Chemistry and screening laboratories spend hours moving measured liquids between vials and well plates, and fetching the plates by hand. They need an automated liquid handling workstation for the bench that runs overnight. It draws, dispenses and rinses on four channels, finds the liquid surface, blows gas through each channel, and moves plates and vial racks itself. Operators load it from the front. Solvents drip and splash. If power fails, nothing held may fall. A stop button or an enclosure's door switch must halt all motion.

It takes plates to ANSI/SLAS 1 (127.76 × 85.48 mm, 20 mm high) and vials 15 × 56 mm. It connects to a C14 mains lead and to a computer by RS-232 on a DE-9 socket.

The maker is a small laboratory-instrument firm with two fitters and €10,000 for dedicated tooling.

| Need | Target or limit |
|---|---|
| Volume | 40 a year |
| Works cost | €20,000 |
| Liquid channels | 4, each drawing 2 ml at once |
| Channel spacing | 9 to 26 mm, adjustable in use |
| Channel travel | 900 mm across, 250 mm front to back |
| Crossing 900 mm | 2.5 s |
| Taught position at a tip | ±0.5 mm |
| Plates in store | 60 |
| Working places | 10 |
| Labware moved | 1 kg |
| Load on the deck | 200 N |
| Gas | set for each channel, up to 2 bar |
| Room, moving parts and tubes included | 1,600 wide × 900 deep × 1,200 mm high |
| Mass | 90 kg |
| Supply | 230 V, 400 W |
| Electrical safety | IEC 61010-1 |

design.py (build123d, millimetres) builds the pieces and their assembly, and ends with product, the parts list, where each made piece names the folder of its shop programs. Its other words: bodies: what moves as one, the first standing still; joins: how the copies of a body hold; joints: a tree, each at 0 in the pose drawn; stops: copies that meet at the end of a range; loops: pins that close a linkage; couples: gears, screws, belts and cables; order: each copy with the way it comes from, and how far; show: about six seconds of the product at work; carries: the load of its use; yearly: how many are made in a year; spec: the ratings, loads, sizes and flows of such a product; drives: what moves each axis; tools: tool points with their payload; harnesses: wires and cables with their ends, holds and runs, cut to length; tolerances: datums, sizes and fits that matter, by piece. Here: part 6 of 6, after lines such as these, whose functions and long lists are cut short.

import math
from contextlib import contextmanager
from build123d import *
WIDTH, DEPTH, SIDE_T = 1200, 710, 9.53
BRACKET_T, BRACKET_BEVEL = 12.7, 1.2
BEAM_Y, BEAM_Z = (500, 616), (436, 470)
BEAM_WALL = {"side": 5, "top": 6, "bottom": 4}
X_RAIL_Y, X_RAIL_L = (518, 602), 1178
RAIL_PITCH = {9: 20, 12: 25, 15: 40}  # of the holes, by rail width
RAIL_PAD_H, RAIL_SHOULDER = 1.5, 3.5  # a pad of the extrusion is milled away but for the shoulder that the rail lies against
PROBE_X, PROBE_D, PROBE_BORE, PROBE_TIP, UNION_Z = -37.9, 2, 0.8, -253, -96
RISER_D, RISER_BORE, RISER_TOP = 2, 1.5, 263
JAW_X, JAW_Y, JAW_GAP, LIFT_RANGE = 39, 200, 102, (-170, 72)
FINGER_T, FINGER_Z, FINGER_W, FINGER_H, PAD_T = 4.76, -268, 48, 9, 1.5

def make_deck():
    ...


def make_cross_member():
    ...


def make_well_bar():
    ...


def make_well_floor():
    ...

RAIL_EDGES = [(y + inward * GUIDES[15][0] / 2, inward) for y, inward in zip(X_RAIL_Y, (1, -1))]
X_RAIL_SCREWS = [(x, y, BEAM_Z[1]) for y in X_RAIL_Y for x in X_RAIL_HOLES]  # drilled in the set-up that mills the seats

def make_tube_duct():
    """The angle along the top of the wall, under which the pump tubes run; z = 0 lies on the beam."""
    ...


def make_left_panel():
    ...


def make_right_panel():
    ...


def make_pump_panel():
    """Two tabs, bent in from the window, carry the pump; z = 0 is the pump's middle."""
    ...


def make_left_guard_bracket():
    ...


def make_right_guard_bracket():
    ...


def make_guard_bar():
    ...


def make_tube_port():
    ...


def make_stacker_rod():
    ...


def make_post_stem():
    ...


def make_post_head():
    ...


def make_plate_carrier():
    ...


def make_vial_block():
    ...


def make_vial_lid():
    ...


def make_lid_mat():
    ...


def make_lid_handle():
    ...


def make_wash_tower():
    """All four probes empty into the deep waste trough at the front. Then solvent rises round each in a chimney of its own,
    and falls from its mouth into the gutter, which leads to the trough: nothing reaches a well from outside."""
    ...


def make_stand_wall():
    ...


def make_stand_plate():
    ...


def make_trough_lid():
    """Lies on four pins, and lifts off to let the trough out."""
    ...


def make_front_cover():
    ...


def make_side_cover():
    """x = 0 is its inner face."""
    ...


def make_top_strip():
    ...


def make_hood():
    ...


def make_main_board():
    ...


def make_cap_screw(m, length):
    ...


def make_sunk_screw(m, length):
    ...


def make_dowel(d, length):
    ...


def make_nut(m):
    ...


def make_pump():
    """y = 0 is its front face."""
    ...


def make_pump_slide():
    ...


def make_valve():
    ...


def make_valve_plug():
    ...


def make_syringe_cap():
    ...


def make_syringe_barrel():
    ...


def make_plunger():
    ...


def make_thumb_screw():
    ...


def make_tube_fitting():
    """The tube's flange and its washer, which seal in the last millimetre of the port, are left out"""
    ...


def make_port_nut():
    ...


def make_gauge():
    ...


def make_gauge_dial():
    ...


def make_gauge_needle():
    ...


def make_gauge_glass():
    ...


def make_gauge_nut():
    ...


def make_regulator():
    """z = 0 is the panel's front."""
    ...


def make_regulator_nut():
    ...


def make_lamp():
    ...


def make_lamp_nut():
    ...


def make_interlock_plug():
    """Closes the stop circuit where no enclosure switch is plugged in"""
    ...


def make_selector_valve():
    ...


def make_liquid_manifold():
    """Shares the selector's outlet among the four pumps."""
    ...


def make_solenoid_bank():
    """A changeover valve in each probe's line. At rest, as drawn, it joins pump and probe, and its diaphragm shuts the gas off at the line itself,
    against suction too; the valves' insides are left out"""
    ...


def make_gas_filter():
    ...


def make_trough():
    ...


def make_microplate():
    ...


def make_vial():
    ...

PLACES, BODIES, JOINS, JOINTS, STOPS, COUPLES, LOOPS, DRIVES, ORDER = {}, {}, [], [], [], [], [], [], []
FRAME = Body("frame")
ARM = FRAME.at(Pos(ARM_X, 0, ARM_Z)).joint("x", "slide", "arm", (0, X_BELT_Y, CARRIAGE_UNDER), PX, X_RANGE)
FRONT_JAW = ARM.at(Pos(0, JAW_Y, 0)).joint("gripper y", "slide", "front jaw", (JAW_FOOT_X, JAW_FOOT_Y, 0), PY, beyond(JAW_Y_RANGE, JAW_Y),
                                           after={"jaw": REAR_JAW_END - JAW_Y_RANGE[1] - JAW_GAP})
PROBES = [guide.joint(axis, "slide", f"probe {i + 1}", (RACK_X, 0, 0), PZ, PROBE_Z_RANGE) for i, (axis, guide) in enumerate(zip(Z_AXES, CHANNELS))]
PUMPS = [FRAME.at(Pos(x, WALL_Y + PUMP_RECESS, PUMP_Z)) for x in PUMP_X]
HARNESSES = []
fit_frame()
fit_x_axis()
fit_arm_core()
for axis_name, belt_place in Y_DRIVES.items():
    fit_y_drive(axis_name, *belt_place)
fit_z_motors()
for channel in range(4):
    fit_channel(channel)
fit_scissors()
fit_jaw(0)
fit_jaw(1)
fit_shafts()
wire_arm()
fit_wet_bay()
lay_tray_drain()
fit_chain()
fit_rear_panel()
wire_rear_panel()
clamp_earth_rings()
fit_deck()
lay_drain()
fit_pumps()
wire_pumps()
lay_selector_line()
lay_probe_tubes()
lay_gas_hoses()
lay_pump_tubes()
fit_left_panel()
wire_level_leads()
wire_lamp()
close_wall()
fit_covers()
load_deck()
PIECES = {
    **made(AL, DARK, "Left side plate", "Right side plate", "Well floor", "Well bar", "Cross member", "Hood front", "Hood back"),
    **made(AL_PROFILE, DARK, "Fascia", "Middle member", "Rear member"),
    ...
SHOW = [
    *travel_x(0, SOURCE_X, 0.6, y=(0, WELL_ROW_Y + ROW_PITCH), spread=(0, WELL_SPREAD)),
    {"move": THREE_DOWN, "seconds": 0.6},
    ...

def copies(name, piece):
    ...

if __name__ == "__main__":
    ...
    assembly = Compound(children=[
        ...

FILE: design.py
        *copies("Selector valve", make_selector_valve()),  # Selector valve
        *copies("Liquid manifold", make_liquid_manifold()),  # Liquid manifold
        *copies("Gas filter", make_gas_filter()),  # Gas filter
        *copies("Solenoid bank", make_solenoid_bank()),  # Solenoid bank
        *copies("Nut M3", make_nut(3)),  # Nut M3
        *copies("Tube fitting", make_tube_fitting()),  # Tube fitting
        *copies("Interlock plug", make_interlock_plug()),  # Interlock plug
        *copies("Main board", make_main_board()),  # Main board
        *copies("Deck", make_deck()),  # Deck
        *copies("Cross member", make_cross_member()),  # Cross member
        *copies("Cap screw M4x25", make_cap_screw(4, 25)),  # Cap screw M4x25
        *copies("Well bar", make_well_bar()),  # Well bar
        *copies("Well floor", make_well_floor()),  # Well floor
        *copies("Post stem", make_post_stem()),  # Post stem
        *copies("Cap screw M5x16", make_cap_screw(5, 16)),  # Cap screw M5x16
        *copies("Wash tower", make_wash_tower()),  # Wash tower
        *copies("Stand wall", make_stand_wall()),  # Stand wall
        *copies("Stand plate", make_stand_plate()),  # Stand plate
        *copies("Sunk screw M4x12", make_sunk_screw(4, 12)),  # Sunk screw M4x12
        *copies("Trough", make_trough()),  # Trough
        *copies("Trough lid", make_trough_lid()),  # Trough lid
        *copies("Post head", make_post_head()),  # Post head
        *copies("Pump", make_pump()),  # Pump
        *copies("Valve", make_valve()),  # Valve
        *copies("Pump slide", make_pump_slide()),  # Pump slide
        *copies("Valve plug", make_valve_plug()),  # Valve plug

        *copies("Pump panel", make_pump_panel()),  # Pump panel
        *copies("Syringe cap", make_syringe_cap()),  # Syringe cap
        *copies("Syringe barrel", make_syringe_barrel()),  # Syringe barrel
        *copies("Plunger", make_plunger()),  # Plunger
        *copies("Thumb screw", make_thumb_screw()),  # Thumb screw
        *copies("Left panel", make_left_panel()),  # Left panel
        *copies("Gauge", make_gauge()),  # Gauge
        *copies("Gauge dial", make_gauge_dial()),  # Gauge dial
        *copies("Gauge needle", make_gauge_needle()),  # Gauge needle
        *copies("Gauge glass", make_gauge_glass()),  # Gauge glass
        *copies("Gauge nut", make_gauge_nut()),  # Gauge nut
        *copies("Regulator", make_regulator()),  # Regulator
        *copies("Regulator nut", make_regulator_nut()),  # Regulator nut
        *copies("Tube port", make_tube_port()),  # Tube port
        *copies("Port nut", make_port_nut()),  # Port nut
        *copies("Right panel", make_right_panel()),  # Right panel
        *copies("Lamp", make_lamp()),  # Lamp
        *copies("Lamp nut", make_lamp_nut()),  # Lamp nut
        *copies("Tube duct", make_tube_duct()),  # Tube duct
        *copies("Sunk screw M3x8", make_sunk_screw(3, 8)),  # Sunk screw M3x8
        *copies("Side cover", make_side_cover()),  # Side cover
        *copies("Top strip", make_top_strip()),  # Top strip
        *copies("Front cover", make_front_cover()),  # Front cover
        *copies("Hood", make_hood()),  # Hood
        *copies("Left guard bracket", make_left_guard_bracket()),  # Left guard bracket
        *copies("Sunk screw M6x20", make_sunk_screw(6, 20)),  # Sunk screw M6x20
        *copies("Right guard bracket", make_right_guard_bracket()),  # Right guard bracket
        *copies("Guard bar", make_guard_bar()),  # Guard bar
        *copies("Stacker rod", make_stacker_rod()),  # Stacker rod
        *copies("Plate carrier", make_plate_carrier()),  # Plate carrier
        *copies("Microplate", make_microplate()),  # Microplate
        *copies("Vial block", make_vial_block()),  # Vial block
        *copies("Dowel 3x24", make_dowel(3, 24)),  # Dowel 3x24
        *copies("Vial", make_vial()),  # Vial
        *copies("Vial lid", make_vial_lid()),  # Vial lid
        *copies("Dowel 4x60", make_dowel(4, 60)),  # Dowel 4x60
        *copies("Lid handle", make_lid_handle()),  # Lid handle
        *copies("Sunk screw M3x10", make_sunk_screw(3, 10)),  # Sunk screw M3x10
        *copies("Lid mat", make_lid_mat()),  # Lid mat
    ])

# The router drills the rails' holes in the set-up that mills their seats, and so holds them to the seat and its shoulder
X_RAIL_POSITION = 0.2
TOLERANCES = {"X beam": {"general": "ISO 2768-mK",
                         "datums": [[RAIL_PITCH[15] / 2, X_RAIL_Y[0], BEAM_Z[1]], [0, RAIL_EDGES[0][0], BEAM_Z[1] + RAIL_PAD_H / 2]],
                         "features": [{"at": [x, y, z - BEAM_WALL["top"] / 2], "position": X_RAIL_POSITION} for x, y, z in X_RAIL_SCREWS]}}

product = {
    "name": "Liquid handling workstation",
    "yearly": 40,
    "pieces": PIECES,
    "bodies": BODIES,
    "joins": JOINS,
    "joints": JOINTS,
    "stops": STOPS,
    "loops": LOOPS,
    "couples": COUPLES,
    "drives": DRIVES,
    "tools": [{"on": "Finger-1", "at": FRONT_JAW.point((JAW_X, JAW_GAP / 2, FINGER_Z)), "payload_kg": 1},
              *[{"on": f"Probe-{n}", "at": probe.point((PROBE_X, 0, PROBE_TIP)), "payload_kg": 0.005} for n, probe in enumerate(PROBES, 1)]],
    "harnesses": HARNESSES,
    "tolerances": TOLERANCES,
    "order": ORDER,
    "show": SHOW,
    "carries": [{"on": ["Deck-1"], "newtons": 200}],
    "spec": {"grams": 80000,
             "size": [WIDTH + 2 * BRACKET_T, DEPTH, None], "volts": 230, "watts": 400,
             "flows": [{"of": "water", "bar": 2, "in": probe.point((PROBE_X, 0, RISER_TOP - 1)), "out": probe.point((PROBE_X, 0, PROBE_TIP + 1)), "bore": 0.7}
                       for probe in PROBES]},
}
